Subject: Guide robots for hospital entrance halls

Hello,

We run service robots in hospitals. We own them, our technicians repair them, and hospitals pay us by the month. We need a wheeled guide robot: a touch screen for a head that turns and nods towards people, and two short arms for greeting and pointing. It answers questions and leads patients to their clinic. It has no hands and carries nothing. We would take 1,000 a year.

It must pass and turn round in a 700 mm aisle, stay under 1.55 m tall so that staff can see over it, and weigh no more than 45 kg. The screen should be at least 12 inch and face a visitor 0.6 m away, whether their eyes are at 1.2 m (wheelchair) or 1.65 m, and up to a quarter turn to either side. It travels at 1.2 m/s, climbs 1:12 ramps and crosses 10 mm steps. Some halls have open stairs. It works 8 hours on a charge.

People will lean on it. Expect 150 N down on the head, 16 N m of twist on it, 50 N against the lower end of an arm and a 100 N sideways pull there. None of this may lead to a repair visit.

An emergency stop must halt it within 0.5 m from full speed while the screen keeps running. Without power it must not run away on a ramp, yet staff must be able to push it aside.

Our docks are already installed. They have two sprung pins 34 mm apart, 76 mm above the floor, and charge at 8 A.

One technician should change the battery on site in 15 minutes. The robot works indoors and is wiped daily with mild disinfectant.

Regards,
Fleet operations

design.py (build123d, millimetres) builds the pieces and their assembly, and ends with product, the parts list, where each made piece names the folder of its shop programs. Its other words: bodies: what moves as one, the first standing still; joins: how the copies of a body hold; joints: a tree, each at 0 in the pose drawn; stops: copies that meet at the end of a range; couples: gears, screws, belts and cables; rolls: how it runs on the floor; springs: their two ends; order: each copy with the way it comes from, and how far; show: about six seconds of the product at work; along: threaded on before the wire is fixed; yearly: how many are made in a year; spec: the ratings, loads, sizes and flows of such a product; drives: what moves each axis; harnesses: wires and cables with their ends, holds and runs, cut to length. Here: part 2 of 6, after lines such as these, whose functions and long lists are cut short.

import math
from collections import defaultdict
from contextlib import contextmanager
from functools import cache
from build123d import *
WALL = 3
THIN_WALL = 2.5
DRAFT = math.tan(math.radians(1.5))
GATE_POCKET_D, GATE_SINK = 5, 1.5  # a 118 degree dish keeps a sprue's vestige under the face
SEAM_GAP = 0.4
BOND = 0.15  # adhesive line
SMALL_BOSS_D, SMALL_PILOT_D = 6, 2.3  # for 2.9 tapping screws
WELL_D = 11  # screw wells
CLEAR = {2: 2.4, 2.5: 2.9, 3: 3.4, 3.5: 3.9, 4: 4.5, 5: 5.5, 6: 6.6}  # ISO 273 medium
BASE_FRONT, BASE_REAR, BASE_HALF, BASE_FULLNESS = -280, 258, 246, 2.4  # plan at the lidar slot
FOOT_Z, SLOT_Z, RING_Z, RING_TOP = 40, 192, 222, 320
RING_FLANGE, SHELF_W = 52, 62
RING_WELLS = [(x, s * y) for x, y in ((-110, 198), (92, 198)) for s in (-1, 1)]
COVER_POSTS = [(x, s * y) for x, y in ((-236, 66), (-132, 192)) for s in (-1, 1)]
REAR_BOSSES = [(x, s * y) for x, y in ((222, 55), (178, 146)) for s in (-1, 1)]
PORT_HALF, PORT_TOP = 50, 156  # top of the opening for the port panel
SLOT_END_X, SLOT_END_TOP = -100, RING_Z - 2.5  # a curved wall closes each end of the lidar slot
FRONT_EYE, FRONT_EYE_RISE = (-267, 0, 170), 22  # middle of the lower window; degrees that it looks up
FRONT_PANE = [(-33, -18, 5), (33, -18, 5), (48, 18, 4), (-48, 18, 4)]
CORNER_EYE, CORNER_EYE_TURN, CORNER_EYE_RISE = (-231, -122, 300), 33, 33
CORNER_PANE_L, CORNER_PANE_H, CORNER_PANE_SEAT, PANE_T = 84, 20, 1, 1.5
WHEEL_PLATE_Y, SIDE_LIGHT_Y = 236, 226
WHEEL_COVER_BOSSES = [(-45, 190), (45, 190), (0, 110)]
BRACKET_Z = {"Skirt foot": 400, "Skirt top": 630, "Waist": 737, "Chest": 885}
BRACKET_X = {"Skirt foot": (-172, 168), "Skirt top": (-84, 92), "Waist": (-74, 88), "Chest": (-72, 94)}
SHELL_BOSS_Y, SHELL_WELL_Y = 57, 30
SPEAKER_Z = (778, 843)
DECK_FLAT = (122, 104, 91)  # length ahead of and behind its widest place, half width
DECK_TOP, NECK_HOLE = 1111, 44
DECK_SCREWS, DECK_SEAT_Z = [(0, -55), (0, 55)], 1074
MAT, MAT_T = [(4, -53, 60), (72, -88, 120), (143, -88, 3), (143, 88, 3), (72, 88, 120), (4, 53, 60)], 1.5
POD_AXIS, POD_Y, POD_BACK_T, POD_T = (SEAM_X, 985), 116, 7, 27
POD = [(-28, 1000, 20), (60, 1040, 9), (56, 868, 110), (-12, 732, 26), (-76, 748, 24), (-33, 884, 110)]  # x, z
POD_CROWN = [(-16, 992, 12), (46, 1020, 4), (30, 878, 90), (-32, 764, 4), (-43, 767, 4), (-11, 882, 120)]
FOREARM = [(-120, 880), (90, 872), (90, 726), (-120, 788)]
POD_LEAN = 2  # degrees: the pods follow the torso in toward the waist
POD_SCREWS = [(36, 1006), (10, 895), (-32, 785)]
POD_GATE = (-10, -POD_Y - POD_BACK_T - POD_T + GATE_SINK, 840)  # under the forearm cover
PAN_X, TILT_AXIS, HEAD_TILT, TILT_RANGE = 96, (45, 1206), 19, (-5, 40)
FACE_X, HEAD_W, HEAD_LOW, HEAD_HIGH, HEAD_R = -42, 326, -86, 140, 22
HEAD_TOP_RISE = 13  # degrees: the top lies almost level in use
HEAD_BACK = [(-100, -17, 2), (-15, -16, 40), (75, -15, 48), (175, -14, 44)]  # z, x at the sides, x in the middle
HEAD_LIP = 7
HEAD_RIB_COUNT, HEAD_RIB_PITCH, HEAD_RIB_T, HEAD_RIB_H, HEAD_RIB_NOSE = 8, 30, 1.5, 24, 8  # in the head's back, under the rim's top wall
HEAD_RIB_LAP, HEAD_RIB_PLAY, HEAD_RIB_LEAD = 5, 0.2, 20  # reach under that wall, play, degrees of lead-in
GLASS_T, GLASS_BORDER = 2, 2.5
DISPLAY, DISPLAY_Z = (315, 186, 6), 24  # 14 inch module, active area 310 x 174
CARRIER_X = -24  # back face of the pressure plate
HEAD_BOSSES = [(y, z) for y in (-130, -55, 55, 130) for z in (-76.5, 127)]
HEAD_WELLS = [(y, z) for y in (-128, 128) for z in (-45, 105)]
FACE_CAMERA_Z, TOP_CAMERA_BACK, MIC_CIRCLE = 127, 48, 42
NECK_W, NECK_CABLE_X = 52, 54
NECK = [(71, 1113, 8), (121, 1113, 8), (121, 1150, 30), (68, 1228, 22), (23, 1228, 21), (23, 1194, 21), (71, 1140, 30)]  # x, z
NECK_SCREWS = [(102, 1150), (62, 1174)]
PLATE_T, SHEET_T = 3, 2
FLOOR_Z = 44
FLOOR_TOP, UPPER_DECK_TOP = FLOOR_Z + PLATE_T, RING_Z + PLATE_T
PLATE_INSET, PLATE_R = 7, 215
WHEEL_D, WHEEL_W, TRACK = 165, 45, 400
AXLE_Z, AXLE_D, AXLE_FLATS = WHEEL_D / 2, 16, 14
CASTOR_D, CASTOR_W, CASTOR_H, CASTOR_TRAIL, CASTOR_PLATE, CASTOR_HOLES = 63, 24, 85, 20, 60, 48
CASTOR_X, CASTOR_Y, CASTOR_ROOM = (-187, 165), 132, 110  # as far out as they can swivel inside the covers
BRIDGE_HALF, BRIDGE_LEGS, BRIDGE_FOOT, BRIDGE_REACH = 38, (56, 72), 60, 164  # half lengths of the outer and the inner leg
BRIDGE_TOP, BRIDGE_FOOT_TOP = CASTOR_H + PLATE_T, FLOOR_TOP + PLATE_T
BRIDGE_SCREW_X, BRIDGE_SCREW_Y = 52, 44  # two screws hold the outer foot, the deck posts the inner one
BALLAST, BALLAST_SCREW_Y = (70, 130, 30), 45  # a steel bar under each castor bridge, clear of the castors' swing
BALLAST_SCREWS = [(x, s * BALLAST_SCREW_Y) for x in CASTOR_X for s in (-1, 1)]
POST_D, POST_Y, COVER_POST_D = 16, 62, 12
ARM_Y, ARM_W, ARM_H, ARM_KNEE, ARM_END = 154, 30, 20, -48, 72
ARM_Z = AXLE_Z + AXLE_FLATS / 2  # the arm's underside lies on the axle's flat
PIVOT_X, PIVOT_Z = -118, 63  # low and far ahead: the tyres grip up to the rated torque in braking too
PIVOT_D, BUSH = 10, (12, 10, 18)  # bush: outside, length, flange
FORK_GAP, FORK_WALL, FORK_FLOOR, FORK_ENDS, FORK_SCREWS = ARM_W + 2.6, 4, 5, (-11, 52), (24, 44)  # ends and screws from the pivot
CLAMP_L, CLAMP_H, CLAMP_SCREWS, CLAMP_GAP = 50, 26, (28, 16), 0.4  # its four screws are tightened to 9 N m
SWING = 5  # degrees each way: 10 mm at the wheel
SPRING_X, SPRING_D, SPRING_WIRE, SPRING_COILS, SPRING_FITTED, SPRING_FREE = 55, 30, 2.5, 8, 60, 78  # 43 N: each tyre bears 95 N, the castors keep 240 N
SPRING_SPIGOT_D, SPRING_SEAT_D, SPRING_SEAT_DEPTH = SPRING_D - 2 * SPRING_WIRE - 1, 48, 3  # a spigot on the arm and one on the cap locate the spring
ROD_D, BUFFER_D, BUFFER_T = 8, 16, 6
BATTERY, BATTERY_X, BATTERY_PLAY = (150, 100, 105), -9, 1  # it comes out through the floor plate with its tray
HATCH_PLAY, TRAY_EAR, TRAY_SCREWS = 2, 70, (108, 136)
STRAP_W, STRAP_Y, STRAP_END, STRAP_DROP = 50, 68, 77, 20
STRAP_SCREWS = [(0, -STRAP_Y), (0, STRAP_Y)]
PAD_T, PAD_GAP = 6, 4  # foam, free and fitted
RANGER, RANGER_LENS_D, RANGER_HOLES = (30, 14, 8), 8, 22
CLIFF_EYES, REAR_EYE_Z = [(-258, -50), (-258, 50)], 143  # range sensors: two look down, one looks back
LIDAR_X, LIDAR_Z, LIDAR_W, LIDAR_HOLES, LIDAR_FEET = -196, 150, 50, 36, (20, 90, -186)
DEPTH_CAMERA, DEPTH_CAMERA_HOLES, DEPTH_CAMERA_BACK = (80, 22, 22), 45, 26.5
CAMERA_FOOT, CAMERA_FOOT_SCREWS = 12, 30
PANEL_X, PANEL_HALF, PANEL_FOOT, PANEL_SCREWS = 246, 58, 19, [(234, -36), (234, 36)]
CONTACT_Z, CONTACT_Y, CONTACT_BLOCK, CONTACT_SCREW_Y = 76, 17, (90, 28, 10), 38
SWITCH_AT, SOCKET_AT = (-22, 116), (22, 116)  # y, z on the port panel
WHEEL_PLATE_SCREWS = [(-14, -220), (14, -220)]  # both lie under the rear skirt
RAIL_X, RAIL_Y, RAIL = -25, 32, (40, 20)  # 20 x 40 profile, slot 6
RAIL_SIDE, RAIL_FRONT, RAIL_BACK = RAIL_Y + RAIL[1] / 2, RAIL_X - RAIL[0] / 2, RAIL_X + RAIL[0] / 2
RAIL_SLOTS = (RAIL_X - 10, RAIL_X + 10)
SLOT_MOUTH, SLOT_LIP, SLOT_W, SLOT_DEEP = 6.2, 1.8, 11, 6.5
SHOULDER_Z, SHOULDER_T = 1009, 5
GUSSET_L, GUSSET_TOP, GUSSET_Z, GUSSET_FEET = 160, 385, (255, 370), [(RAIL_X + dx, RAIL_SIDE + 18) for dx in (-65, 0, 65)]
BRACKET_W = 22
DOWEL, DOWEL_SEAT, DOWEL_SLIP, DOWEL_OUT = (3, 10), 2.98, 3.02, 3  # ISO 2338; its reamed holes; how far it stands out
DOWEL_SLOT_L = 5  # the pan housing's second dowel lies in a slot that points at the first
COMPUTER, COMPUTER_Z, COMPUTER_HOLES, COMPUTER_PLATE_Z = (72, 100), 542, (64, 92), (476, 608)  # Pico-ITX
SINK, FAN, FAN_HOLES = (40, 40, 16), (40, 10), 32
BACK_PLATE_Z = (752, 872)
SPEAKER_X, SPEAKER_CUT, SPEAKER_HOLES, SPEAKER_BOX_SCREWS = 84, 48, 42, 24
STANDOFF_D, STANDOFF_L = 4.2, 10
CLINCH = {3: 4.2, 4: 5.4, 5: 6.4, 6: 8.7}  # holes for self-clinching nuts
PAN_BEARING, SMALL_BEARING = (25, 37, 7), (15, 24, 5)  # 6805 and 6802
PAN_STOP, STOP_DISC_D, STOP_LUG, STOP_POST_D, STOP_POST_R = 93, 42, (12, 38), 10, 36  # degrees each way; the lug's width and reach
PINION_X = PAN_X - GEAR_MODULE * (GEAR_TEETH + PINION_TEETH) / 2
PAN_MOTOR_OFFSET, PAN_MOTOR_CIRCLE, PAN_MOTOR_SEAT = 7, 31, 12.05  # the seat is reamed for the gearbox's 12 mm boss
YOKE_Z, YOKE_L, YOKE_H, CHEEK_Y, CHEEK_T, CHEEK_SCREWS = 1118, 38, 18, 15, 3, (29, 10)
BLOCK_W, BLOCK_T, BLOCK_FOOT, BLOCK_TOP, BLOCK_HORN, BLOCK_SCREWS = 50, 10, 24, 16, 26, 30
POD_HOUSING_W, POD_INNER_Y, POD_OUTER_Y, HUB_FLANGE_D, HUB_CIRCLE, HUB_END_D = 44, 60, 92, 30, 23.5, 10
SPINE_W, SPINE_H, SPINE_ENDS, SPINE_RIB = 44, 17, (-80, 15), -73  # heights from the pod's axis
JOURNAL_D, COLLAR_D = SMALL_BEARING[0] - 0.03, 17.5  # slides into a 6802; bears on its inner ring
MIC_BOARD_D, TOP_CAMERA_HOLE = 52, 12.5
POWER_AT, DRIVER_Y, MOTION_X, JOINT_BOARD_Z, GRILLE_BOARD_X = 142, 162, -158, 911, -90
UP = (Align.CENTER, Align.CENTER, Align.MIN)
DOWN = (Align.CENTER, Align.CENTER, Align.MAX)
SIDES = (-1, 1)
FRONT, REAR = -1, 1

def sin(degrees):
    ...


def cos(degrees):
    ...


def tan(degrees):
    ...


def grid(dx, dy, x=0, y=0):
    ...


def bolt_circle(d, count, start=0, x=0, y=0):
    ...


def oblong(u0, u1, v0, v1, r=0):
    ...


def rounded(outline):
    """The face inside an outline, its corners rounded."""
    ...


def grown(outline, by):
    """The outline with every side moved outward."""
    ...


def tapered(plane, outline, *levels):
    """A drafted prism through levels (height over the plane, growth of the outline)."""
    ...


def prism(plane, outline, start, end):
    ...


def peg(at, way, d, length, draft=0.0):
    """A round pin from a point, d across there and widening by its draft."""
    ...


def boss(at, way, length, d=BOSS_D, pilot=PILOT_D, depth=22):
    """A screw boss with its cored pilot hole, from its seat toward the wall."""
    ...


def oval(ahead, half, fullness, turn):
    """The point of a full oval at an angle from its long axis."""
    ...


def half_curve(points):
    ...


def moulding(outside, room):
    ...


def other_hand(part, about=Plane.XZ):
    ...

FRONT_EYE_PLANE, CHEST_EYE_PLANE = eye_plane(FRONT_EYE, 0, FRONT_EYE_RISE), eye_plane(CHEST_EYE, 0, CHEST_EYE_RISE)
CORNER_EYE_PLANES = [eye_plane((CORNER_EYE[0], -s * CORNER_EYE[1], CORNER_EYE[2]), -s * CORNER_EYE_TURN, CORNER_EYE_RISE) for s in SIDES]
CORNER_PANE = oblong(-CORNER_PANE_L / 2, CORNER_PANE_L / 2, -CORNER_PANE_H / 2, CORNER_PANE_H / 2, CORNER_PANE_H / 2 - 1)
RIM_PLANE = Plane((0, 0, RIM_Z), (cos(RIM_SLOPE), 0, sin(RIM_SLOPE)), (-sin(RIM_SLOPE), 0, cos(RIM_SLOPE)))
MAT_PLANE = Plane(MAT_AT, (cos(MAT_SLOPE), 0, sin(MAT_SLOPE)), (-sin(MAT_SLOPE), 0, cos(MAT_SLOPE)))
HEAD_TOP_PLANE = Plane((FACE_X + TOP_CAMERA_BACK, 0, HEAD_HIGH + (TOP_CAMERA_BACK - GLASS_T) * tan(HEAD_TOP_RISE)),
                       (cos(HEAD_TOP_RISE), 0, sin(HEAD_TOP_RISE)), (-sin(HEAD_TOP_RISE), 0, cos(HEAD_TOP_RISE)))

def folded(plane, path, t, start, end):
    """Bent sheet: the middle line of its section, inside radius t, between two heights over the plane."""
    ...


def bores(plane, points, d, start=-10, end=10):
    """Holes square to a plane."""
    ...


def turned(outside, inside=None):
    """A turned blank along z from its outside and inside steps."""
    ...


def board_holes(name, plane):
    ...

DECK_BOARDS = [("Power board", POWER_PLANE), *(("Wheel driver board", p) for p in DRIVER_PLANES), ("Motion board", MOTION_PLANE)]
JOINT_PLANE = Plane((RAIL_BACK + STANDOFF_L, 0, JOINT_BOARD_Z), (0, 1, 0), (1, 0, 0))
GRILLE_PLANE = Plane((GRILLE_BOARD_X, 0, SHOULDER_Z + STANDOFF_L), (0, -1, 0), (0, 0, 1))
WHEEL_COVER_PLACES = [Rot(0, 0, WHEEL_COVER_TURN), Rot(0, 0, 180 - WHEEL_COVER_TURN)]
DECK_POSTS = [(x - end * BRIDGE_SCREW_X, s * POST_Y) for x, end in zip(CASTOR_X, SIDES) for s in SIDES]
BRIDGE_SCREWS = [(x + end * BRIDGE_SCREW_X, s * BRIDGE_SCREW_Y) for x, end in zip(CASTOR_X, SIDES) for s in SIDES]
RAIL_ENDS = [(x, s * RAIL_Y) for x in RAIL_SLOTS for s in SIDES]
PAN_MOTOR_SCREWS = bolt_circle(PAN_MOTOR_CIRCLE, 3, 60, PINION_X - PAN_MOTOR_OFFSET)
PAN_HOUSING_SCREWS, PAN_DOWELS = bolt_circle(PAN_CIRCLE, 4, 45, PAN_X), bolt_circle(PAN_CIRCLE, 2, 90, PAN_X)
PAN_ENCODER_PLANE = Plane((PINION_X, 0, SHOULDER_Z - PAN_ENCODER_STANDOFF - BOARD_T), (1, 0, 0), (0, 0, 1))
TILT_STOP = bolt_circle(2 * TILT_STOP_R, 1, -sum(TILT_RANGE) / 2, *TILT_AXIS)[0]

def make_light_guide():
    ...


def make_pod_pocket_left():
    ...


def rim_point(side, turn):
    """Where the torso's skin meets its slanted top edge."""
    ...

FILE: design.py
def flat_point(side, turn):
    ahead, behind, half = DECK_FLAT
    x, y = oval(behind if side == REAR else ahead, half, 2.6 if side == REAR else 2.4, turn)
    return MAT_PLANE.from_local_coords((ahead + side * x, y))


AROUND = [(REAR, t) for t in range(0, 90, 10)] + [(FRONT, t) for t in range(90, -90, -10)] + [(REAR, t) for t in range(-90, 0, 10)]


@cache
def deck_body(inset, below=0):
    """The deck: a sloping band from the torso's rim up to the flat that carries the mat."""
    low, high = [rim_point(*k) for k in AROUND], [flat_point(*k) for k in AROUND]
    rings = [], []
    for k, (p, q) in enumerate(zip(low, high)):
        up = q - p
        start = p - (low[(k + 1) % len(low)] - low[k - 1]).cross(up).normalized() * inset
        for ring, plane in zip(rings, (RIM_PLANE.offset(-below), MAT_PLANE.offset(-inset))):
            ring.append(start + up * ((plane.origin - start).dot(plane.z_dir) / up.dot(plane.z_dir)))
    return Solid.make_loft([Wire([Edge.make_spline(ring, periodic=True, parameters=list(range(len(ring) + 1)))]) for ring in rings], ruled=True)


def band_point(turn, share):
    """A point on the front of the deck's band: share 0 at the rim, 1 at the flat."""
    return rim_point(FRONT, turn) * (1 - share) + flat_point(FRONT, turn) * share


def band_zone(reach, lower, upper, grow_low, grow_high):
    """An upright, drafted zone over the band, to an angle each side; lower and upper: its edges' shares in the middle and at the ends."""
    wires = []
    for z, by in ((1015, grow_low), (1095, grow_high)):
        curves = []
        for (middle, end), way in ((lower, -1), (upper, 1)):
            points = []
            for k in range(-6, 7):
                turn = k / 6 * (reach + by / 2)
                across = band_point(turn, 1) - band_point(turn, 0)
                p = band_point(turn, middle + (end - middle) * (k / 6) ** 4 + way * by / math.hypot(across.X, across.Y))
                points.append(Vector(p.X, p.Y, z))
            curves.append(half_curve(points))
        a, b = curves
        wires.append(Wire([a, Edge.make_line(a @ 1, b @ 1), b, Edge.make_line(b @ 0, a @ 0)]))
    return Solid.make_loft(wires, ruled=True)


BEZEL_ZONE = (54, (0.05, 0.08), (0.96, 0.95))
GRILLE_ZONE = (48, (0.14, 0.46), (0.82, 0.8))


@cache
def deck_outside():
    with BuildPart() as deck:
        add(deck_body(0))
        split(bisect_by=Plane.XY.offset(DECK_TOP), keep=Keep.BOTTOM)
        add(band_zone(*GRILLE_ZONE, -3, -1.5), mode=Mode.SUBTRACT)
        add([peg((x, y, DECK_SEAT_Z + THIN_WALL), (0, 0, 1), WELL_D, 30, DRAFT) for x, y in DECK_SCREWS], mode=Mode.SUBTRACT)
        add([peg((x, y, DECK_SEAT_Z - 1), (0, 0, 1), CLEAR[4], 5, DRAFT) for x, y in DECK_SCREWS], mode=Mode.SUBTRACT)
        add(peg((PAN_X, 0, DECK_TOP - 5), (0, 0, 1), NECK_HOLE, 6, DRAFT), mode=Mode.SUBTRACT)
    return deck.part


@cache
def deck_room():
    with BuildPart() as room:
        add(deck_body(THIN_WALL, below=2))
        split(bisect_by=Plane.XY.offset(DECK_TOP - THIN_WALL), keep=Keep.BOTTOM)
        add(prism(RIM_PLANE, oblong(-200, 200, -200, 200), -90, 0))
        add([peg((x, y, DECK_SEAT_Z), (0, 0, 1), WELL_D + 4, 30, DRAFT) for x, y in DECK_SCREWS], mode=Mode.SUBTRACT)
    return room.part


def make_deck():
    return moulding(deck_outside(), deck_room())


def grille_room():
    return deck_body(-BOND, below=6)


@cache
def grille_bezel_outside():
    with BuildPart() as bezel:
        add(band_zone(*BEZEL_ZONE, 0.6, -0.6))
        add(deck_body(-BOND - 1.5, below=3), mode=Mode.INTERSECT)
        add(band_zone(*GRILLE_ZONE, 0, 1.2), mode=Mode.SUBTRACT)
    return bezel.part


def make_grille_bezel():
    return moulding(grille_bezel_outside(), grille_room())


@cache
def lit_grille_outside():
    reach, (low, low_end), (high, high_end) = GRILLE_ZONE
    holes = []
    for row in range(6):
        share = low + (high - low) * (row + 0.8) / 6.6
        for k in range(-24 + row % 2, 25, 2):
            fade = (2 * k / reach) ** 4
            if low + (low_end - low) * fade + 0.07 < share < high + (high_end - high) * fade - 0.07 and abs(2 * k) < reach - 3:
                holes.append(peg(band_point(2 * k, share) - (0, 0, 3), (0, 0, 1), 2, 12))
    with BuildPart() as grille:
        add(band_zone(*GRILLE_ZONE, 0, -1.2))
        add(deck_body(-BOND - 1.5, below=3), mode=Mode.INTERSECT)
        add(holes, mode=Mode.SUBTRACT)
    return grille.part


def make_lit_grille():
    return moulding(lit_grille_outside(), grille_room())


def make_mat():
    with BuildPart() as mat:
        with BuildSketch():
            add(rounded(MAT))
        extrude(amount=MAT_T)
    return mat.part


# ======== Pods
POD_PLANE = Plane.XZ.offset(POD_Y + POD_BACK_T)  # where the left pod's halves meet
POD_SEAT = Plane((POD_AXIS[0], -POD_Y - 1, POD_AXIS[1]), (1, 0, 0), (0, -cos(POD_LEAN), sin(POD_LEAN)))


@cache
def pod_body(inset, below=0):
    """The pod's outer half: its outline rolls over into the crown."""
    wires = []
    for turn in (0, 20, 40, 60, 80):
        share = 0.9 * (1 - cos(turn)) / (1 - cos(80)) + 0.1 * turn / 80
        outline = [tuple(a + (b - a) * share for a, b in zip(p, q)) for p, q in zip(grown(POD, -inset), grown(POD_CROWN, -inset / 4))]
        wires.append(POD_PLANE.offset((POD_T - inset + below) * sin(turn) / sin(80) - below) * rounded(outline).outer_wire())
    return Solid.make_loft(wires)


def gate_pocket(inset):
    """The dish in which the sprue stands; with an inset, the pad behind it that keeps the wall even."""
    return peg(Vector(POD_GATE) - POD_PLANE.z_dir * inset, POD_PLANE.z_dir, inset, 2 * GATE_SINK, GATE_POCKET_D / 2 / GATE_SINK)


@cache
def pod_shell_outside():
    with BuildPart() as shell:
        add(pod_body(0))
        add(gate_pocket(0), mode=Mode.SUBTRACT)
    return shell.part


@cache
def pod_shell_room():
    with BuildPart() as room:
        add(pod_body(THIN_WALL, below=1))
        add(gate_pocket(THIN_WALL), mode=Mode.SUBTRACT)
        add([boss((x, -POD_Y - POD_BACK_T, z), (0, -1, 0), POD_T, SMALL_BOSS_D, SMALL_PILOT_D, 22) for x, z in POD_SCREWS], mode=Mode.SUBTRACT)
    return room.part


@cache
def make_pod_shell_left():
    return moulding(pod_shell_outside(), pod_shell_room())


def forearm_cover_outside():
    return pod_body(-BOND - 1.5) & tapered(POD_PLANE, FOREARM, (-5, 0), (35, -1))


def forearm_cover_room():
    return pod_body(-BOND, below=0.2)


@cache
def make_forearm_cover_left():
    return moulding(forearm_cover_outside(), forearm_cover_room())


@cache
def pod_back_outside():
    with BuildPart() as back:
        add(tapered(POD_PLANE, POD, (0, 0), (3 - POD_BACK_T, -0.4), (-POD_BACK_T, -3)))
        add([peg((x, -POD_Y - POD_BACK_T + 2, z), (0, 1, 0), 7, 8, DRAFT) for x, z in POD_SCREWS], mode=Mode.SUBTRACT)
        holes = POD_SCREWS + bolt_circle(HUB_CIRCLE, 4, 45, *POD_AXIS)
        add([peg((x, -POD_Y - 10, z), (0, 1, 0), CLEAR[3] - 0.2, 11, DRAFT / 2) for x, z in holes], mode=Mode.SUBTRACT)
        add(peg(POD_SEAT.origin, -POD_SEAT.z_dir, HUB_FLANGE_D + 0.4, 4, 0.1), mode=Mode.SUBTRACT)  # the hub's seat, square to its axis
    return back.part


@cache
def pod_back_room():
    with BuildPart() as room:
        add(tapered(POD_PLANE, POD, (2, -THIN_WALL + 0.3), (THIN_WALL - POD_BACK_T, -THIN_WALL - 1)))
        add([peg((x, -POD_Y - POD_BACK_T, z), (0, 1, 0), 11, 7, DRAFT) for x, z in POD_SCREWS], mode=Mode.SUBTRACT)
        add(peg(POD_SEAT.offset(THIN_WALL).origin, -POD_SEAT.z_dir, HUB_FLANGE_D + 4, 3, 0.2), mode=Mode.SUBTRACT)
        add(tapered(POD_SEAT.offset(THIN_WALL), oblong(-15, 15, SPINE_RIB - 1.3, SPINE_RIB), (0, 0), (-5, 0.3)), mode=Mode.SUBTRACT)  # the spine's end bears on this rib
    return room.part


@cache
def make_pod_back_left():
    return moulding(pod_back_outside(), pod_back_room())


# ======== Head and neck covers
FACE = oblong(-HEAD_W / 2, HEAD_W / 2, HEAD_LOW, HEAD_HIGH, HEAD_R)


def head_body(inset, start):
    """The rim's shape from a depth behind the glass: it widens rearward, most at the top."""
    wires = []
    for depth in (start, 100):
        side, top = (depth - GLASS_T) * DRAFT - inset, (depth - GLASS_T) * tan(HEAD_TOP_RISE) - inset / cos(HEAD_TOP_RISE)
        outline = oblong(-HEAD_W / 2 - side, HEAD_W / 2 + side, HEAD_LOW - side, HEAD_HIGH + top, HEAD_R - inset)
        wires.append(Plane.YZ.offset(FACE_X + depth) * rounded(outline).outer_wire())
    if not inset:
        wires.insert(0, Plane.YZ.offset(FACE_X) * rounded(grown(FACE, -0.8)).outer_wire())
    return Solid.make_loft(wires, ruled=True)


@cache
def before_head_back(inset):
    """All that lies ahead of the head's domed back."""
    wires, reach = [], HEAD_W / 2 + 8
    for z, side, middle in HEAD_BACK:
        a, b = Vector(side - inset - 4, -reach, z), Vector(side - inset - 4, reach, z)
        ahead = [b, Vector(FACE_X - 20, reach, z), Vector(FACE_X - 20, -reach, z), a]
        wires.append(Wire([half_curve([a, Vector(middle - inset, 0, z), b]), *(Edge.make_line(p, q) for p, q in zip(ahead, ahead[1:]))]))
    return Solid.make_loft(wires)


@cache
def head_rim_outside():
    width, height, _ = DISPLAY
    with BuildPart() as rim:
        add(head_body(0, GLASS_T))
        add(tapered(Plane.YZ.offset(FACE_X), FACE, (-1, 0.5 - GLASS_BORDER), (GLASS_T + BOND, 0.3 - GLASS_BORDER)), mode=Mode.SUBTRACT)  # the glass's seat
        add(tapered(Plane.YZ.offset(FACE_X), oblong(-width / 2, width / 2, DISPLAY_Z - height / 2, DISPLAY_Z + height / 2, 0.5), (0, 0.8), (7, 0.6)), mode=Mode.SUBTRACT)
        add(peg((FACE_X + 6, 0, FACE_CAMERA_Z), (-1, 0, 0), 9, 6, DRAFT), mode=Mode.SUBTRACT)
    return rim.part


@cache
def head_rim_room():
    with BuildPart() as room:
        add(prism(Plane.YZ, oblong(-HEAD_W / 2 - 6, HEAD_W / 2 + 6, HEAD_LOW - 10, HEAD_HIGH + 34), FACE_X, 80))
        add(before_head_back(HEAD_LIP + SEAM_GAP), mode=Mode.SUBTRACT)
        add(head_body(THIN_WALL, GLASS_T + THIN_WALL))
        add([boss((CARRIER_X - 2, y, z), (-1, 0, 0), 13, SMALL_BOSS_D, SMALL_PILOT_D, 11) for y, z in HEAD_BOSSES], mode=Mode.SUBTRACT)
    return room.part


def make_head_rim():
    with BuildPart() as rim:
        add(moulding(head_rim_outside(), head_rim_room()))
        with BuildSketch(HEAD_TOP_PLANE):  # the upward camera and six microphone ports
            Circle(TOP_CAMERA_HOLE / 2)
            with PolarLocations(MIC_CIRCLE / 2, 6, 30):
                Circle(1)
        extrude(amount=4, both=True, mode=Mode.SUBTRACT)
    return rim.part


HEAD_BACK_OUTLINE = [(-HEAD_W / 2 - 1, HEAD_LOW - 1.5, HEAD_R), (HEAD_W / 2 + 1, HEAD_LOW - 1.5, HEAD_R), (HEAD_W / 2 + 1, HEAD_HIGH + 8, HEAD_R),
                     (0, HEAD_HIGH + 30, 1000), (-HEAD_W / 2 - 1, HEAD_HIGH + 8, HEAD_R)]


@cache
def head_back_outside():
    with BuildPart() as back:
        add(tapered(Plane.YZ, HEAD_BACK_OUTLINE, (-30, 0), (60, -1.2)))
        add(before_head_back(0), mode=Mode.INTERSECT)
        add(tapered(Plane.YZ, oblong(-NECK_W / 2 - 2, NECK_W / 2 + 2, HEAD_LOW - 30, 26, 8), (-35, 0), (65, 1.5)), mode=Mode.SUBTRACT)  # the neck's slot
        add([peg((CARRIER_X + THIN_WALL, y, z), (1, 0, 0), 8, 60, DRAFT) for y, z in HEAD_WELLS], mode=Mode.SUBTRACT)
        add([peg((CARRIER_X - 1, y, z), (1, 0, 0), CLEAR[3], 5, DRAFT) for y, z in HEAD_WELLS], mode=Mode.SUBTRACT)
        add([tapered(Plane.YZ, oblong(-35, 35, z, z + 2.5), (35, 0), (55, 0.3)) for z in range(70, 100, 7)], mode=Mode.SUBTRACT)  # vents
    return back.part


def head_rib(y):
    """A rib in the head's back. The rear edge of the rim's top wall rests on its nose."""
    under = Axis(HEAD_TOP_PLANE.offset(-THIN_WALL - HEAD_RIB_PLAY).origin + Vector(0, y, 0), HEAD_TOP_PLANE.x_dir)
    x, _, z = max((p for p, _ in before_head_back(HEAD_LIP + SEAM_GAP).find_intersection_points(under)), key=lambda p: p.X)
    tip, step, root = x - HEAD_RIB_LAP, x + 3 * SEAM_GAP, x + HEAD_LIP - 1
    foot, top = z - HEAD_RIB_H, z + 1.5 * THIN_WALL  # the top lies within the lip
    nose = [(u, z + (u - x) * tan(HEAD_RIB_LEAD)) for u in (tip, step)]
    plan = oblong(y - HEAD_RIB_T / 2, y + HEAD_RIB_T / 2, foot - 1, top + 1)
    with BuildPart() as rib:
        add(prism(Plane.XZ.offset(-y), [*nose, (step, top), (root, top), (root, foot), (tip, z - HEAD_RIB_NOSE)], -HEAD_RIB_T, HEAD_RIB_T))
        add(tapered(Plane.YZ, plan, *((u, (u - root) * DRAFT / 2) for u in (tip - 1, root + 1))), mode=Mode.INTERSECT)
    return rib.part


@cache
def head_back_room():
    with BuildPart() as room:
        add(tapered(Plane.YZ, HEAD_BACK_OUTLINE, (-35, -THIN_WALL), (60, -THIN_WALL - 1.3)))
        add(before_head_back(WALL), mode=Mode.INTERSECT)
        add(before_head_back(HEAD_LIP))
        add([peg((CARRIER_X, y, z), (1, 0, 0), 12, 60, DRAFT) for y, z in HEAD_WELLS], mode=Mode.SUBTRACT)
        add([head_rib(HEAD_RIB_PITCH * (k - (HEAD_RIB_COUNT - 1) / 2)) for k in range(HEAD_RIB_COUNT)], mode=Mode.SUBTRACT)
    return room.part


def make_head_back():
    return moulding(head_back_outside(), head_back_room())


def neck_cover_outside():
    half = NECK_W / 2
    with BuildPart() as cover:
        add(tapered(Plane.XZ, NECK, (0, 0), (half - 3, -0.6), (half, -3.5)))
        add([peg((x, -CHEEK_Y - CHEEK_T - THIN_WALL, z), (0, -1, 0), 7.5, 8, DRAFT) for x, z in NECK_SCREWS], mode=Mode.SUBTRACT)
        add([peg((x, -CHEEK_Y, z), (0, -1, 0), CLEAR[3], 8, DRAFT / 2) for x, z in NECK_SCREWS], mode=Mode.SUBTRACT)
        add([peg((x, 4 - half, z), (0, -1, 0), d + 0.7, 5, DRAFT) for (x, z), d in ((TILT_AXIS, COLLAR_D), (TILT_STOP, STOP_POST_D))], mode=Mode.SUBTRACT)
    return cover.part


def neck_cover_room():
    half = NECK_W / 2
    with BuildPart() as room:
        add(tapered(Plane.XZ, NECK, (-1, -THIN_WALL), (half - 4, -0.6 - THIN_WALL), (half - THIN_WALL, -4.6)))
        add([peg((x, -CHEEK_Y - CHEEK_T, z), (0, -1, 0), 11.5, 7, DRAFT) for x, z in NECK_SCREWS], mode=Mode.SUBTRACT)
        add(peg((PAN_X, 0.5, NECK[0][1] - 2), (0, 0, 1), PAN_BEARING[0] + 3, 7))
        add(peg((PAN_X - 35, 0.5, YOKE_Z + YOKE_H / 2), (1, 0, 0), 9.5, 70))  # the yoke's two screws come out here: head and neck lift off as one
        add(peg((NECK_CABLE_X, 0.5, NECK[3][1] - 9), (0, 0, 1), 19, 11))  # the cables' way into the head
    return room.part


@cache
def make_neck_cover_left():
    return moulding(neck_cover_outside(), neck_cover_room())


# ======== Pieces of the other hand
def make_pod_pocket_right():
    return other_hand(make_pod_pocket_left())


def make_pod_shell_right():
    return other_hand(make_pod_shell_left())


def make_forearm_cover_right():
    return other_hand(make_forearm_cover_left())


def make_pod_back_right():
    return other_hand(make_pod_back_left())


def make_neck_cover_right():
    return other_hand(make_neck_cover_left())


def make_light_guide_mirrored():
    return other_hand(make_light_guide(), Plane.YZ)


# ======== Chassis
PLATE_OUTLINE = oblong(BASE_FRONT + PLATE_INSET, BASE_REAR - PLATE_INSET, PLATE_INSET - BASE_HALF, BASE_HALF - PLATE_INSET, PLATE_R)


def camera_stand(eye, floor):
    """Where a depth camera's bracket stands: under its upright leg, x along the line of sight."""
    knee = eye.from_local_coords((0, -20, -DEPTH_CAMERA_BACK - SHEET_T / 2))
    return Plane((knee.X, knee.Y, floor), (eye.z_dir.X, eye.z_dir.Y, 0), (0, 0, 1)), knee.Z - floor


def camera_feet(eye, floor):
    return [camera_stand(eye, floor)[0].from_local_coords((CAMERA_FOOT, s * CAMERA_FOOT_SCREWS / 2)) for s in SIDES]


def wheel_plate_screws():
    return [(place * Pos(*p)).position for place in WHEEL_COVER_PLACES for p in WHEEL_PLATE_SCREWS]


def plan(points):
    return [(p.X, p.Y) for p in points]


def ranger_holes(plane):
    return bores(plane, [(0, 0)], RANGER_LENS_D + 1) + bores(plane, bolt_circle(RANGER_HOLES, 2), CLEAR[3])


BATTERY_POSTS, TRAY_NUTS = [(BATTERY_X, y) for _, y in STRAP_SCREWS], grid(*TRAY_SCREWS, BATTERY_X)
FLOOR_NUTS = {6: BRIDGE_SCREWS + [(PIVOT_X + dx, s * ARM_Y) for dx in FORK_SCREWS for s in SIDES],
              4: PANEL_SCREWS + plan(camera_feet(FRONT_EYE_PLANE, FLOOR_TOP))}
CLIFF_PLANES, REAR_EYE_PLANE = [Plane((x, y, FLOOR_TOP), (0, 1, 0), (0, 0, -1)) for x, y in CLIFF_EYES], Plane((PANEL_X, 0, REAR_EYE_Z), (0, 1, 0), (1, 0, 0))


def make_floor_plate():
    with BuildPart() as plate:
        with BuildSketch():
            add(rounded(PLATE_OUTLINE))
            with Locations([(0, s * (TRACK / 2 + 25)) for s in SIDES]):
                RectangleRounded(WHEEL_D + 8, 105, 8, mode=Mode.SUBTRACT)
            with Locations([Pos(x, s * CASTOR_Y) * Rot(0, 0, s * (90 - 50 * end)) * Pos(30, 0) for x, end in zip(CASTOR_X, SIDES) for s in SIDES]):
                SlotCenterToCenter(60, CASTOR_ROOM, mode=Mode.SUBTRACT)
            with Locations((BATTERY_X, 0)):  # the hatch passes the pack with its strap and posts
                RectangleRounded(BATTERY[0] + 2 * (BATTERY_PLAY + SHEET_T + HATCH_PLAY), BATTERY[1] + 2 * (BATTERY_PLAY + HATCH_PLAY), 4, mode=Mode.SUBTRACT)
                RectangleRounded(STRAP_W + 2 * HATCH_PLAY, 2 * (STRAP_END + HATCH_PLAY), 4, mode=Mode.SUBTRACT)
        extrude(amount=PLATE_T)
        add([hole for d, points in FLOOR_NUTS.items() for hole in bores(Plane.XY, points, CLINCH[d])], mode=Mode.SUBTRACT)
        add(bores(Plane.XY, [(SPRING_X, s * ARM_Y) for s in SIDES] + BALLAST_SCREWS, CLEAR[6]), mode=Mode.SUBTRACT)
        add(bores(Plane.XY, DECK_POSTS, CLEAR[5]) + bores(Plane.XY, TRAY_NUTS, CLINCH[5]), mode=Mode.SUBTRACT)
        add(bores(Plane.XY, COVER_POSTS, CLEAR[4]), mode=Mode.SUBTRACT)
        add([hole for eye in CLIFF_PLANES for hole in ranger_holes(eye.offset(FLOOR_Z))], mode=Mode.SUBTRACT)
    return plate.part


def make_castor_bridge():
    """A hat section; +x is toward the axle. Front and rear share it, so both have the lidar's holes."""
    low, high = FLOOR_TOP + PLATE_T / 2, CASTOR_H + PLATE_T / 2
    path = [(-BRIDGE_FOOT, low), (-BRIDGE_HALF, low), (-BRIDGE_HALF, high), (BRIDGE_HALF, high), (BRIDGE_HALF, low), (BRIDGE_FOOT, low)]
    with BuildPart() as bridge:
        add(folded(Plane.XZ, path, PLATE_T, -BRIDGE_REACH, BRIDGE_REACH))
        for leg, x in zip(BRIDGE_LEGS, (-100, 0)):  # the castors swing under the flanges
            add([prism(Plane.YZ, oblong(s * leg, s * 200, 0, CASTOR_D + 5, 5), x, x + 100) for s in SIDES], mode=Mode.SUBTRACT)
        add(bores(Plane.XY.offset(high), [p for s in SIDES for p in grid(CASTOR_HOLES, CASTOR_HOLES, 0, s * CASTOR_Y)], CLEAR[6]), mode=Mode.SUBTRACT)
        add(bores(Plane.XY.offset(high), [(x - CASTOR_X[0], y) for x, y in grid(*LIDAR_FEET)], CLINCH[4]), mode=Mode.SUBTRACT)
        add(bores(Plane.XY.offset(low), [(BRIDGE_SCREW_X, s * POST_Y) for s in SIDES], CLEAR[5]), mode=Mode.SUBTRACT)
        add(bores(Plane.XY.offset(low), [(-BRIDGE_SCREW_X, s * BRIDGE_SCREW_Y) for s in SIDES], CLEAR[6]), mode=Mode.SUBTRACT)
    return bridge.part


def make_ballast():
    """Flat bar, screwed down from below."""
    with BuildPart() as ballast:
        Box(*BALLAST, align=UP)
        add(bores(Plane.XY, [(0, s * BALLAST_SCREW_Y) for s in SIDES], 6, 0, THREAD_DEPTH), mode=Mode.SUBTRACT)
    return ballast.part


def tapped_post(steps, thread, depth):
    with BuildPart() as post:
        add(turned(steps))
        add([peg((0, 0, 0), (0, 0, 1), thread[0], depth), peg((0, 0, sum(length for _, length in steps)), (0, 0, -1), thread[1], depth)], mode=Mode.SUBTRACT)
    return post.part


def stop_height(way):
    """Where the swing arm meets its upper (1) or lower (-1) buffer."""
    face = ARM_Z + ARM_H * (way > 0) - PIVOT_Z
    return round(PIVOT_Z + face / cos(SWING) + way * (SPRING_X + BUFFER_D / 2 - PIVOT_X) * tan(SWING), 1)


ARM_TOP = ARM_Z + ARM_H

SPRING_Z = ARM_TOP - SPRING_SEAT_DEPTH
THREAD_DEPTH = 12
DECK_POST = [(POST_D, RING_Z - BRIDGE_FOOT_TOP)]
BATTERY_POST = [(POST_D, BATTERY[2] - STRAP_DROP)]
COVER_POST = [(COVER_POST_D, SLOT_Z - WALL - FLOOR_TOP)]
SPRING_ROD = [(BUFFER_D, stop_height(-1) - BUFFER_T - FLOOR_TOP), (ROD_D, stop_height(1) - stop_height(-1) + 2 * BUFFER_T)]
CAP_STEM, CAP_T = SPRING_Z + SPRING_FITTED - stop_height(1) - BUFFER_T, 5
SPRING_CAP = [(BUFFER_D, CAP_STEM - 4), (SPRING_SPIGOT_D, 4), (SPRING_D, CAP_T)], [(CLEAR[5], CAP_STEM + CAP_T)]
PIVOT_GRIP = FORK_GAP + 2 * FORK_WALL + 0.6
PIVOT_PIN, PIVOT_GROOVE = [(14, 2), (PIVOT_D - 0.04, PIVOT_GRIP + 4)], (8, 2 + PIVOT_GRIP, 1.05)  # groove for DIN 6799 8


def make_deck_post():
    return tapped_post(DECK_POST, (5, 5), THREAD_DEPTH)


def make_battery_post():
    return tapped_post(BATTERY_POST, (5, 5), THREAD_DEPTH)


def make_cover_post():
    return tapped_post(COVER_POST, (4, 4), THREAD_DEPTH)


def make_spring_rod():
    return tapped_post(SPRING_ROD, (6, 5), THREAD_DEPTH)


def make_spring_cap():
    return turned(*SPRING_CAP)


def make_wheel_spring():
    return ring(SPRING_D - 2 * SPRING_WIRE, SPRING_D, SPRING_FITTED)


def make_buffer():
    return ring(ROD_D + 0.2, BUFFER_D, BUFFER_T)


def ring(bore, d, height, z=0):
    with BuildPart() as piece:
        with BuildSketch(Plane.XY.offset(z)):
            Circle(d / 2)
            Circle(bore / 2, mode=Mode.SUBTRACT)
        extrude(amount=height)
    return piece.part


def groove(d, z, width):
    return ring(d, d + 8, width, z)


def make_pivot_pin():
    with BuildPart() as pin:
        add(turned(PIVOT_PIN))
        add(groove(*PIVOT_GROOVE), mode=Mode.SUBTRACT)
    return pin.part


FORK_H = PIVOT_Z - FLOOR_TOP + 13
FORK_SECTION = [(-FORK_GAP / 2 - FORK_WALL, 0), (FORK_GAP / 2 + FORK_WALL, 0), (FORK_GAP / 2 + FORK_WALL, FORK_H), (FORK_GAP / 2 + 1, FORK_H), (FORK_GAP / 2, FORK_H - 1),
                (FORK_GAP / 2, FORK_FLOOR), (-FORK_GAP / 2, FORK_FLOOR), (-FORK_GAP / 2, FORK_H - 1), (-FORK_GAP / 2 - 1, FORK_H), (-FORK_GAP / 2 - FORK_WALL, FORK_H)]


def make_pivot_fork():
    with BuildPart() as fork:
        with BuildSketch(Plane.YZ.offset(FORK_ENDS[0])):
            Polygon(*FORK_SECTION, align=None)
        extrude(amount=FORK_ENDS[1] - FORK_ENDS[0])
        add(bores(Plane.XZ, [(0, PIVOT_Z - FLOOR_TOP)], PIVOT_D, -30, 30), mode=Mode.SUBTRACT)
        add(bores(Plane.XY, [(x, 0) for x in FORK_SCREWS], CLEAR[6]), mode=Mode.SUBTRACT)
    return fork.part


ARM_OUTLINE = [(PIVOT_X - ARM_H / 2, PIVOT_Z - ARM_H / 2, 9), (PIVOT_X + 9, PIVOT_Z - ARM_H / 2, 20), (ARM_KNEE + 3, ARM_Z, 20), (ARM_END, ARM_Z, 2),
               (ARM_END, ARM_TOP, 2), (ARM_KNEE - 3, ARM_TOP, 20), (PIVOT_X + 3, PIVOT_Z + ARM_H / 2, 10), (PIVOT_X - ARM_H / 2, PIVOT_Z + ARM_H / 2, 9)]
ARM_ROD_SLOT = (19, ROD_D + 1)


def make_swing_arm():
    """Cranked down to its pivot; drawn in the robot's x and z."""
    top = Plane((0, ARM_TOP, ARM_W / 2), (1, 0, 0), (0, 1, 0))
    with BuildPart() as arm:
        with BuildSketch():
            add(rounded(ARM_OUTLINE))
            with Locations((PIVOT_X, PIVOT_Z)):
                Circle(BUSH[0] / 2, mode=Mode.SUBTRACT)
        extrude(amount=ARM_W)
        chamfer([e for e in arm.edges() if e.is_closed], 0.4)
        with BuildSketch(top):
            with Locations(grid(*CLAMP_SCREWS)):
                Circle(CLEAR[6] / 2)
            with Locations((SPRING_X, 0)):
                SlotOverall(*ARM_ROD_SLOT)
        extrude(amount=-ARM_H, mode=Mode.SUBTRACT)
        with BuildSketch(top):
            with Locations((SPRING_X, 0)):
                Circle(SPRING_SEAT_D / 2)
                Circle(SPRING_SPIGOT_D / 2, mode=Mode.SUBTRACT)
        extrude(amount=-SPRING_SEAT_DEPTH, mode=Mode.SUBTRACT)
    return arm.part


CLAMP_OUTLINE, CLAMP_SLOT = oblong(-CLAMP_L / 2, CLAMP_L / 2, -ARM_W / 2, ARM_W / 2, 3), (AXLE_D + 0.1, AXLE_FLATS - CLAMP_GAP)


def make_axle_clamp():
    with BuildPart() as clamp:
        with BuildSketch():
            add(rounded(CLAMP_OUTLINE))
        extrude(amount=CLAMP_H)
        with Locations((0, 0, CLAMP_H)):
            Box(CLAMP_SLOT[0], ARM_W, CLAMP_SLOT[1], align=DOWN, mode=Mode.SUBTRACT)
        with Locations(grid(*CLAMP_SCREWS)):
            Hole(3)
    return clamp.part


def make_battery_tray():
    """Its ends stand up through the hatch; its sides lie under the floor plate."""
    half, t = BATTERY[0] / 2 + SHEET_T / 2 + BATTERY_PLAY, SHEET_T
    with BuildPart() as tray:
        add(folded(Plane.XZ, [(-half, 28), (-half, t / 2), (half, t / 2), (half, 28)], t, -STRAP_END, STRAP_END))
        add([prism(Plane.XY, oblong(i * TRAY_EAR, i * 100, j * BATTERY[1] / 2, j * 100, 2), -1, 30) for i in SIDES for j in SIDES], mode=Mode.SUBTRACT)
        add(bores(Plane.XY, STRAP_SCREWS + grid(*TRAY_SCREWS), CLEAR[5]), mode=Mode.SUBTRACT)
    return tray.part


def make_battery_strap():
    half, foot, top, t = BATTERY[1] / 2 + PLATE_T / 2 + BATTERY_PLAY, STRAP_END, STRAP_DROP + PAD_GAP + PLATE_T / 2, PLATE_T
    with BuildPart() as strap:
        add(folded(Plane.YZ, [(-foot, t / 2), (-half, t / 2), (-half, top), (half, top), (half, t / 2), (foot, t / 2)], t, -STRAP_W / 2, STRAP_W / 2))
        add(bores(Plane.XY, STRAP_SCREWS, CLEAR[5]), mode=Mode.SUBTRACT)
    return strap.part


def slab(length, width, t, r=2):
    with BuildPart() as piece:
        with BuildSketch():
            RectangleRounded(length, width, r)
        extrude(amount=t)
    return piece.part


def make_battery_pad():
    return slab(STRAP_W - 4, BATTERY[1] - 20, PAD_T)


def make_lidar_bracket():
    half, foot, top, t = LIDAR_W / 2 + 7, LIDAR_FEET[1] / 2 + 8, LIDAR_Z - BRIDGE_TOP - SHEET_T / 2, SHEET_T
    with BuildPart() as bracket:
        add(folded(Plane.YZ, [(-foot, t / 2), (-half, t / 2), (-half, top), (half, top), (half, t / 2), (foot, t / 2)], t, -28, 28))
        add(bores(Plane.XY, [(x - LIDAR_X, y) for x, y in grid(*LIDAR_FEET)], CLEAR[4]), mode=Mode.SUBTRACT)
        add(bores(Plane.XY.offset(top), grid(LIDAR_HOLES, LIDAR_HOLES), CLEAR[3]), mode=Mode.SUBTRACT)
    return bracket.part


def camera_bracket(eye, floor, rise):
    knee, t = camera_stand(eye, floor)[1], SHEET_T
    face = Plane((-20 * sin(rise), 0, knee + 20 * cos(rise)), (0, 1, 0), (cos(rise), 0, sin(rise)))
    with BuildPart() as bracket:
        add(folded(Plane.XZ, [(CAMERA_FOOT + 7, t / 2), (0, t / 2), (0, knee), (-28 * sin(rise), knee + 28 * cos(rise))], t, -29, 29))
        add(bores(Plane.XY, [(CAMERA_FOOT, s * CAMERA_FOOT_SCREWS / 2) for s in SIDES], CLEAR[4]), mode=Mode.SUBTRACT)
        add(bores(face, [(s * DEPTH_CAMERA_HOLES / 2, 0) for s in SIDES], CLEAR[3]), mode=Mode.SUBTRACT)
        add(prism(face, oblong(-10, 10, -7, 15, 2), -3, 3), mode=Mode.SUBTRACT)  # the plug's way
    return bracket.part


def make_front_camera_bracket():
    return camera_bracket(FRONT_EYE_PLANE, FLOOR_TOP, FRONT_EYE_RISE)


def make_corner_camera_bracket():
    return camera_bracket(CORNER_EYE_PLANES[0], UPPER_DECK_TOP, CORNER_EYE_RISE)


def pane(outline):
    with BuildPart() as window:
        with BuildSketch():
            add(rounded(outline))
        extrude(amount=PANE_T)
    return window.part


def make_front_window():
    return pane(FRONT_PANE)


def make_corner_window():
    return pane(CORNER_PANE)


LINER_T = 1


def make_slot_liner():
    """A matt sheet on the lidar slot's floor, against stray echoes."""
    with BuildPart() as liner:
        with BuildSketch():
            add(rounded(oblong(BASE_FRONT + 5, 200, 5 - BASE_HALF, BASE_HALF - 5, PLATE_R - 3)))
            add(rounded(oblong(BASE_FRONT + SHELF_W, 200, SHELF_W - BASE_HALF, BASE_HALF - SHELF_W, PLATE_R - 45)), mode=Mode.SUBTRACT)
            add(rounded(oblong(SLOT_END_X - 0.5, 300, -300, 300)), mode=Mode.SUBTRACT)
            add(rounded(oblong(LIDAR_X - 29, 0, -30, 30, 6)), mode=Mode.SUBTRACT)
            add(rounded(oblong(-300, FRONT_EYE[0] + 11, -64, 64, 6)), mode=Mode.SUBTRACT)
        extrude(amount=LINER_T)
        add(bores(Plane.XY, COVER_POSTS, CLEAR[4]), mode=Mode.SUBTRACT)
    return liner.part


def make_port_panel():
    face, t = Plane.YZ.offset(PANEL_X), SHEET_T
    with BuildPart() as panel:
        add(folded(Plane.XZ, [(PANEL_X - PANEL_FOOT, FLOOR_TOP + t / 2), (PANEL_X + t / 2, FLOOR_TOP + t / 2), (PANEL_X + t / 2, PORT_TOP + 6)], t, -PANEL_HALF, PANEL_HALF))
        add(prism(face, oblong(-28, 28, CONTACT_Z - 10, CONTACT_Z + 10, 4), -5, 5), mode=Mode.SUBTRACT)
        add(bores(face, [(s * CONTACT_SCREW_Y, CONTACT_Z) for s in SIDES], CLINCH[4]), mode=Mode.SUBTRACT)
        add(bores(face, [SWITCH_AT, SOCKET_AT], 22.3), mode=Mode.SUBTRACT)  # IEC 60947-5-1 panel holes
        add(bores(Plane.XY.offset(FLOOR_TOP), PANEL_SCREWS, CLEAR[4]) + ranger_holes(REAR_EYE_PLANE), mode=Mode.SUBTRACT)
    return panel.part


def make_contact_block():
    with BuildPart() as block:
        add(slab(*CONTACT_BLOCK, 4))
        with Locations([(s * CONTACT_Y, 0) for s in SIDES]):
            Hole(CLEAR[5] / 2)
        with Locations([(s * CONTACT_SCREW_Y, 0) for s in SIDES]):
            Hole(CLEAR[4] / 2)
    return block.part


CONTACT, CONTACT_RELIEF = [(20, 4), (5, 22)], (3.8, 4, 2)


def make_charging_contact():
    with BuildPart() as contact:
        add(turned(CONTACT))
        add(groove(*CONTACT_RELIEF), mode=Mode.SUBTRACT)
    return contact.part


UPPER_DECK_NUTS = RING_WELLS + [p for eye in CORNER_EYE_PLANES for p in plan(camera_feet(eye, UPPER_DECK_TOP))]


def make_upper_deck():
    windows = [oblong(8, 72, -30, 30, 10), oblong(-112, -58, -30, 30, 10), oblong(-60, 60, 76, 114, 12), oblong(-60, 60, -114, -76, 12)]
    with BuildPart() as deck:
        with BuildSketch():
            add(rounded(PLATE_OUTLINE))
            add([rounded(w) for w in windows], mode=Mode.SUBTRACT)  # cable ways
            with Locations([(x, s * y) for x, y in ((-105, 138), (96, 130)) for s in SIDES]):
                Circle(33, mode=Mode.SUBTRACT)
        extrude(amount=PLATE_T)
        add(bores(Plane.XY, DECK_POSTS + RAIL_ENDS, CLEAR[5]), mode=Mode.SUBTRACT)
        add(bores(Plane.XY, [(x, s * y) for x, y in GUSSET_FEET for s in SIDES], CLINCH[5]), mode=Mode.SUBTRACT)
        add(bores(Plane.XY, UPPER_DECK_NUTS, CLINCH[4]), mode=Mode.SUBTRACT)
        add(bores(Plane.XY, plan(wheel_plate_screws()), CLEAR[4]), mode=Mode.SUBTRACT)
        add(bores(Plane.XY, REAR_BOSSES, CLEAR[3.5]), mode=Mode.SUBTRACT)
        add(bores(Plane.XY, COVER_POSTS, 12), mode=Mode.SUBTRACT)  # a driver reaches the front cover's screws
        add(bores(Plane.XY, [p for board in DECK_BOARDS for p in plan(board_holes(*board))], STANDOFF_D), mode=Mode.SUBTRACT)
    return deck.part


def make_wheel_plate():
    y, z = SHEET_T / 2 - WHEEL_PLATE_Y, RING_Z - SHEET_T / 2
    with BuildPart() as plate:
        add(folded(Plane.YZ, [(y, 100), (y, z), (y + 23, z)], SHEET_T, -53, 53))
        add(bores(Plane.XZ.offset(WHEEL_PLATE_Y), WHEEL_COVER_BOSSES, CLEAR[3.5]), mode=Mode.SUBTRACT)
        for outline in ([(0, 132, 6), (32, 192, 6), (-32, 192, 6)], *([(s * 9, 99), (s * 54, 99), (s * 54, 182)] for s in SIDES)):  # it narrows beside the tyre
            add(prism(Plane.XZ.offset(WHEEL_PLATE_Y), outline, -5, 5), mode=Mode.SUBTRACT)
        add(bores(Plane.XY.offset(z), WHEEL_PLATE_SCREWS, CLINCH[4]), mode=Mode.SUBTRACT)
    return plate.part


# ======== Column
def rail_section():
    """The corners of the 20 x 40 profile with its six slots."""
    half = [(SLOT_MOUTH / 2, 0), (SLOT_MOUTH / 2, SLOT_LIP), (SLOT_W / 2, SLOT_LIP), (SLOT_W / 2, 2.6), (1.7, SLOT_DEEP)]
    slot = [(-u, v) for u, v in half] + half[::-1]
    points = []
    for k, (length, out, slots) in enumerate([(RAIL[0], RAIL[1] / 2, (-10, 10)), (RAIL[1], RAIL[0] / 2, (0,))] * 2):
        side = [(1 - length / 2, 0), *((at + u, v) for at in slots for u, v in slot), (length / 2 - 1, 0)]
        points += [Vector(u, v - out).rotate(Axis.Z, 90 * k) for u, v in side]
    return [(round(p.X, 2), round(p.Y, 2)) for p in points]


RAIL_L, RAIL_CORE = SHOULDER_Z - UPPER_DECK_TOP, 4.2
RAIL_DOWELS = [(0, RAIL[1] / 2, z - UPPER_DECK_TOP) for z in BRACKET_Z.values()]  # they set the shell brackets' heights


def make_column_rail():
    ports = [(x - RAIL_X, 0) for x in RAIL_SLOTS]
    with BuildPart() as rail:
        with BuildSketch():
            Polygon(*rail_section(), align=None)
            with Locations(ports):
                Circle(RAIL_CORE / 2, mode=Mode.SUBTRACT)
        extrude(amount=RAIL_L)
        add(bores(Plane.XY, ports, 5, 0, THREAD_DEPTH) + bores(Plane.XY, ports, 5, RAIL_L - THREAD_DEPTH, RAIL_L), mode=Mode.SUBTRACT)
        add([peg(p, (0, -1, 0), DOWEL_SEAT, RAIL[1]) for p in RAIL_DOWELS], mode=Mode.SUBTRACT)
    return rail.part


def make_gusset():
    """Its web lies on the rail's side at y = 0."""
    t, top, half = PLATE_T, GUSSET_TOP - UPPER_DECK_TOP, GUSSET_L / 2
    with BuildPart() as gusset:
        add(folded(Plane.YZ, [(t / 2, top), (t / 2, t / 2), (28, t / 2)], t, -half, half))
        add([prism(Plane.XZ, [(s * half, 24), (s * half, top), (s * RAIL[0] / 2, top)], -5, 5) for s in SIDES], mode=Mode.SUBTRACT)
        add(bores(Plane.XZ, [(x - RAIL_X, z - UPPER_DECK_TOP) for x in RAIL_SLOTS for z in GUSSET_Z], CLEAR[5]), mode=Mode.SUBTRACT)
        add(bores(Plane.XY, [(x - RAIL_X, y - RAIL_SIDE) for x, y in GUSSET_FEET], CLEAR[5]), mode=Mode.SUBTRACT)
    return gusset.part


def shell_bracket(level):
    """A Z strip on a rail's side: the front shell is screwed to its outer flange, the rear shell to its inner one."""
    (front, rear), t = BRACKET_X[level], SHEET_T
    path = [(front + t / 2, SHELL_BOSS_Y + 6), (front + t / 2, RAIL_SIDE + t / 2), (rear - t / 2, RAIL_SIDE + t / 2), (rear - t / 2, SHELL_WELL_Y - 7)]
    with BuildPart() as bracket:
        add(folded(Plane.XY, path, t, -BRACKET_W / 2, BRACKET_W / 2))
        add(bores(Plane.XZ.offset(-RAIL_SIDE), [(x, 0) for x in RAIL_SLOTS], CLEAR[5]), mode=Mode.SUBTRACT)
        add(bores(Plane.XZ.offset(-RAIL_SIDE), [(RAIL_X, 0)], DOWEL[0] + 0.2), mode=Mode.SUBTRACT)
        add(bores(Plane.YZ.offset(front), [(SHELL_BOSS_Y, 0)], CLEAR[3.5]), mode=Mode.SUBTRACT)
        add(bores(Plane.YZ.offset(rear), [(SHELL_WELL_Y, 0)], CLINCH[4]), mode=Mode.SUBTRACT)
    return bracket.part


def make_skirt_foot_bracket():
    return shell_bracket("Skirt foot")


def make_skirt_top_bracket():
    return shell_bracket("Skirt top")


def make_waist_bracket():
    return shell_bracket("Waist")


def make_chest_bracket():
    return shell_bracket("Chest")


def column_plate(heights, low, high, standoffs, nuts=(), cables=()):
    """A flat plate across the backs of both rails; its x is the robot's y."""
    with BuildPart() as plate:
        with BuildSketch():
            add(rounded(oblong(1 - RAIL_SIDE, RAIL_SIDE - 1, low, high, 4)))
        extrude(amount=SHEET_T)
        add(bores(Plane.XY, [(s * RAIL_Y, z) for s in SIDES for z in heights], CLEAR[5]), mode=Mode.SUBTRACT)
        add(bores(Plane.XY, standoffs, STANDOFF_D) + bores(Plane.XY, nuts, CLINCH[4]) + bores(Plane.XY, cables, 12), mode=Mode.SUBTRACT)
    return plate.part


def make_computer_plate():
    return column_plate(COMPUTER_PLATE_Z, COMPUTER_PLATE_Z[0] - 9, COMPUTER_PLATE_Z[1] + 9, grid(*COMPUTER_HOLES, 0, COMPUTER_Z))


def make_back_plate():
    standoffs = [(p.Y, p.Z) for p in board_holes("Joint board", JOINT_PLANE)]
    return column_plate(BACK_PLATE_Z, BACK_PLATE_Z[0] - 9, JOINT_BOARD_Z + 32, standoffs, [(s * SPEAKER_BOX_SCREWS / 2, z) for z in SPEAKER_Z for s in SIDES], [(0, z) for z in SPEAKER_Z])


SPEAKER_BOX_L = SPEAKER_X - RAIL_BACK - SHEET_T


def speaker_box_outside():
    with BuildPart() as box:
        add(peg((0, 0, SPEAKER_BOX_L), (0, 0, -1), SPEAKER_CUT + 2 * THIN_WALL, SPEAKER_BOX_L, -DRAFT))
        add(tapered(Plane.XY.offset(SPEAKER_BOX_L), oblong(-28, 28, -28, 28, 7), (0, 0), (-THIN_WALL, -0.1)))
        add([peg((x, y, SPEAKER_BOX_L - 7), (0, 0, 1), 7.5, 6, DRAFT) for x, y in grid(SPEAKER_HOLES, SPEAKER_HOLES)])
        add([peg((x, y, SPEAKER_BOX_L + 1), (0, 0, -1), SMALL_PILOT_D, 9, DRAFT / 2.5) for x, y in grid(SPEAKER_HOLES, SPEAKER_HOLES)], mode=Mode.SUBTRACT)
        add(bores(Plane.XY, [(s * SPEAKER_BOX_SCREWS / 2, 0) for s in SIDES], CLEAR[4], -1, 4), mode=Mode.SUBTRACT)
        add(bores(Plane.XY, [(0, 0)], 9, -1, 4), mode=Mode.SUBTRACT)  # the leads' way
    return box.part


def speaker_box_room():
    return peg((0, 0, SPEAKER_BOX_L + 1), (0, 0, -1), SPEAKER_CUT, SPEAKER_BOX_L + 1 - THIN_WALL, -DRAFT)


def make_speaker_box():
    return moulding(speaker_box_outside(), speaker_box_room())


def sink_section():
    half, height = SINK[0] / 2, SINK[2]
    gaps = [(x + 1.8, x - 1.8) for x in (11, 5.5, 0, -5.5, -11)]
    return [(-half, 0), (half, 0), (half, height), *(p for a, b in gaps for p in ((a, height), (a, 5), (b, 5), (b, height))), (-half, height)]


def make_heat_sink():
    with BuildPart() as sink:
        with BuildSketch(Plane.YZ):
            Polygon(*sink_section(), align=None)
        extrude(amount=SINK[1] / 2, both=True)
        add(bores(Plane.XY, grid(FAN_HOLES, FAN_HOLES), 3, 0, SINK[2]), mode=Mode.SUBTRACT)
    return sink.part


POD_HOUSING_SCREWS = [p for span in (2 * POD_INNER_Y + BLOCK_T, 2 * POD_OUTER_Y - BLOCK_T) for p in grid(BLOCK_SCREWS, span, POD_AXIS[0])]
STOP_POST_TURN = PAN_STOP + math.degrees(math.asin((STOP_LUG[0] + STOP_POST_D) / 2 / STOP_POST_R))
STOP_POSTS = [(PAN_X + STOP_POST_R * cos(STOP_POST_TURN), s * STOP_POST_R * sin(STOP_POST_TURN)) for s in SIDES]


def shoulder_blank():
    """The plate without the fits that set the pan gears' centres."""
    with BuildPart() as plate:
        with BuildSketch():
            add(rounded([(-100, -42, 10), (-20, -94, 10), (40, -94, 10), (128, -30, 14), (128, 30, 14), (40, 94, 10), (-20, 94, 10), (-100, 42, 10)]))
            add(rounded(oblong(-62, 20, -16, 16, 8)), mode=Mode.SUBTRACT)  # cable way
        extrude(amount=SHOULDER_T)
        add(bores(Plane.XY, [(PAN_X, 0)], PAN_BEARING[1] - 4), mode=Mode.SUBTRACT)
        add(bores(Plane.XY, RAIL_ENDS + STOP_POSTS, CLEAR[5]), mode=Mode.SUBTRACT)
        add(bores(Plane.XY, PAN_HOUSING_SCREWS + DECK_SCREWS + POD_HOUSING_SCREWS, CLEAR[4]), mode=Mode.SUBTRACT)
        add(bores(Plane.XY, PAN_MOTOR_SCREWS, CLEAR[3]) + bores(Plane.XY, plan(board_holes("Encoder board", PAN_ENCODER_PLANE)), 3), mode=Mode.SUBTRACT)
        add(bores(Plane.XY, plan(board_holes("Grille light board", GRILLE_PLANE)), STANDOFF_D), mode=Mode.SUBTRACT)
    return plate.part


def make_shoulder_plate():
    with BuildPart() as plate:
        add(shoulder_blank())
        with BuildSketch():
            with Locations((PINION_X, 0)):
                Circle(PAN_MOTOR_SEAT / 2)
            with Locations(PAN_DOWELS[0]):
                Circle(DOWEL_SLIP / 2)
            with Locations(PAN_DOWELS[1]):
                SlotOverall(DOWEL_SLOT_L, DOWEL_SLIP, rotation=90)
        extrude(amount=SHOULDER_T, mode=Mode.SUBTRACT)
    return plate.part


CHEST_CAMERA_BACK = CHEST_EYE_PLANE.offset(-DEPTH_CAMERA[2])
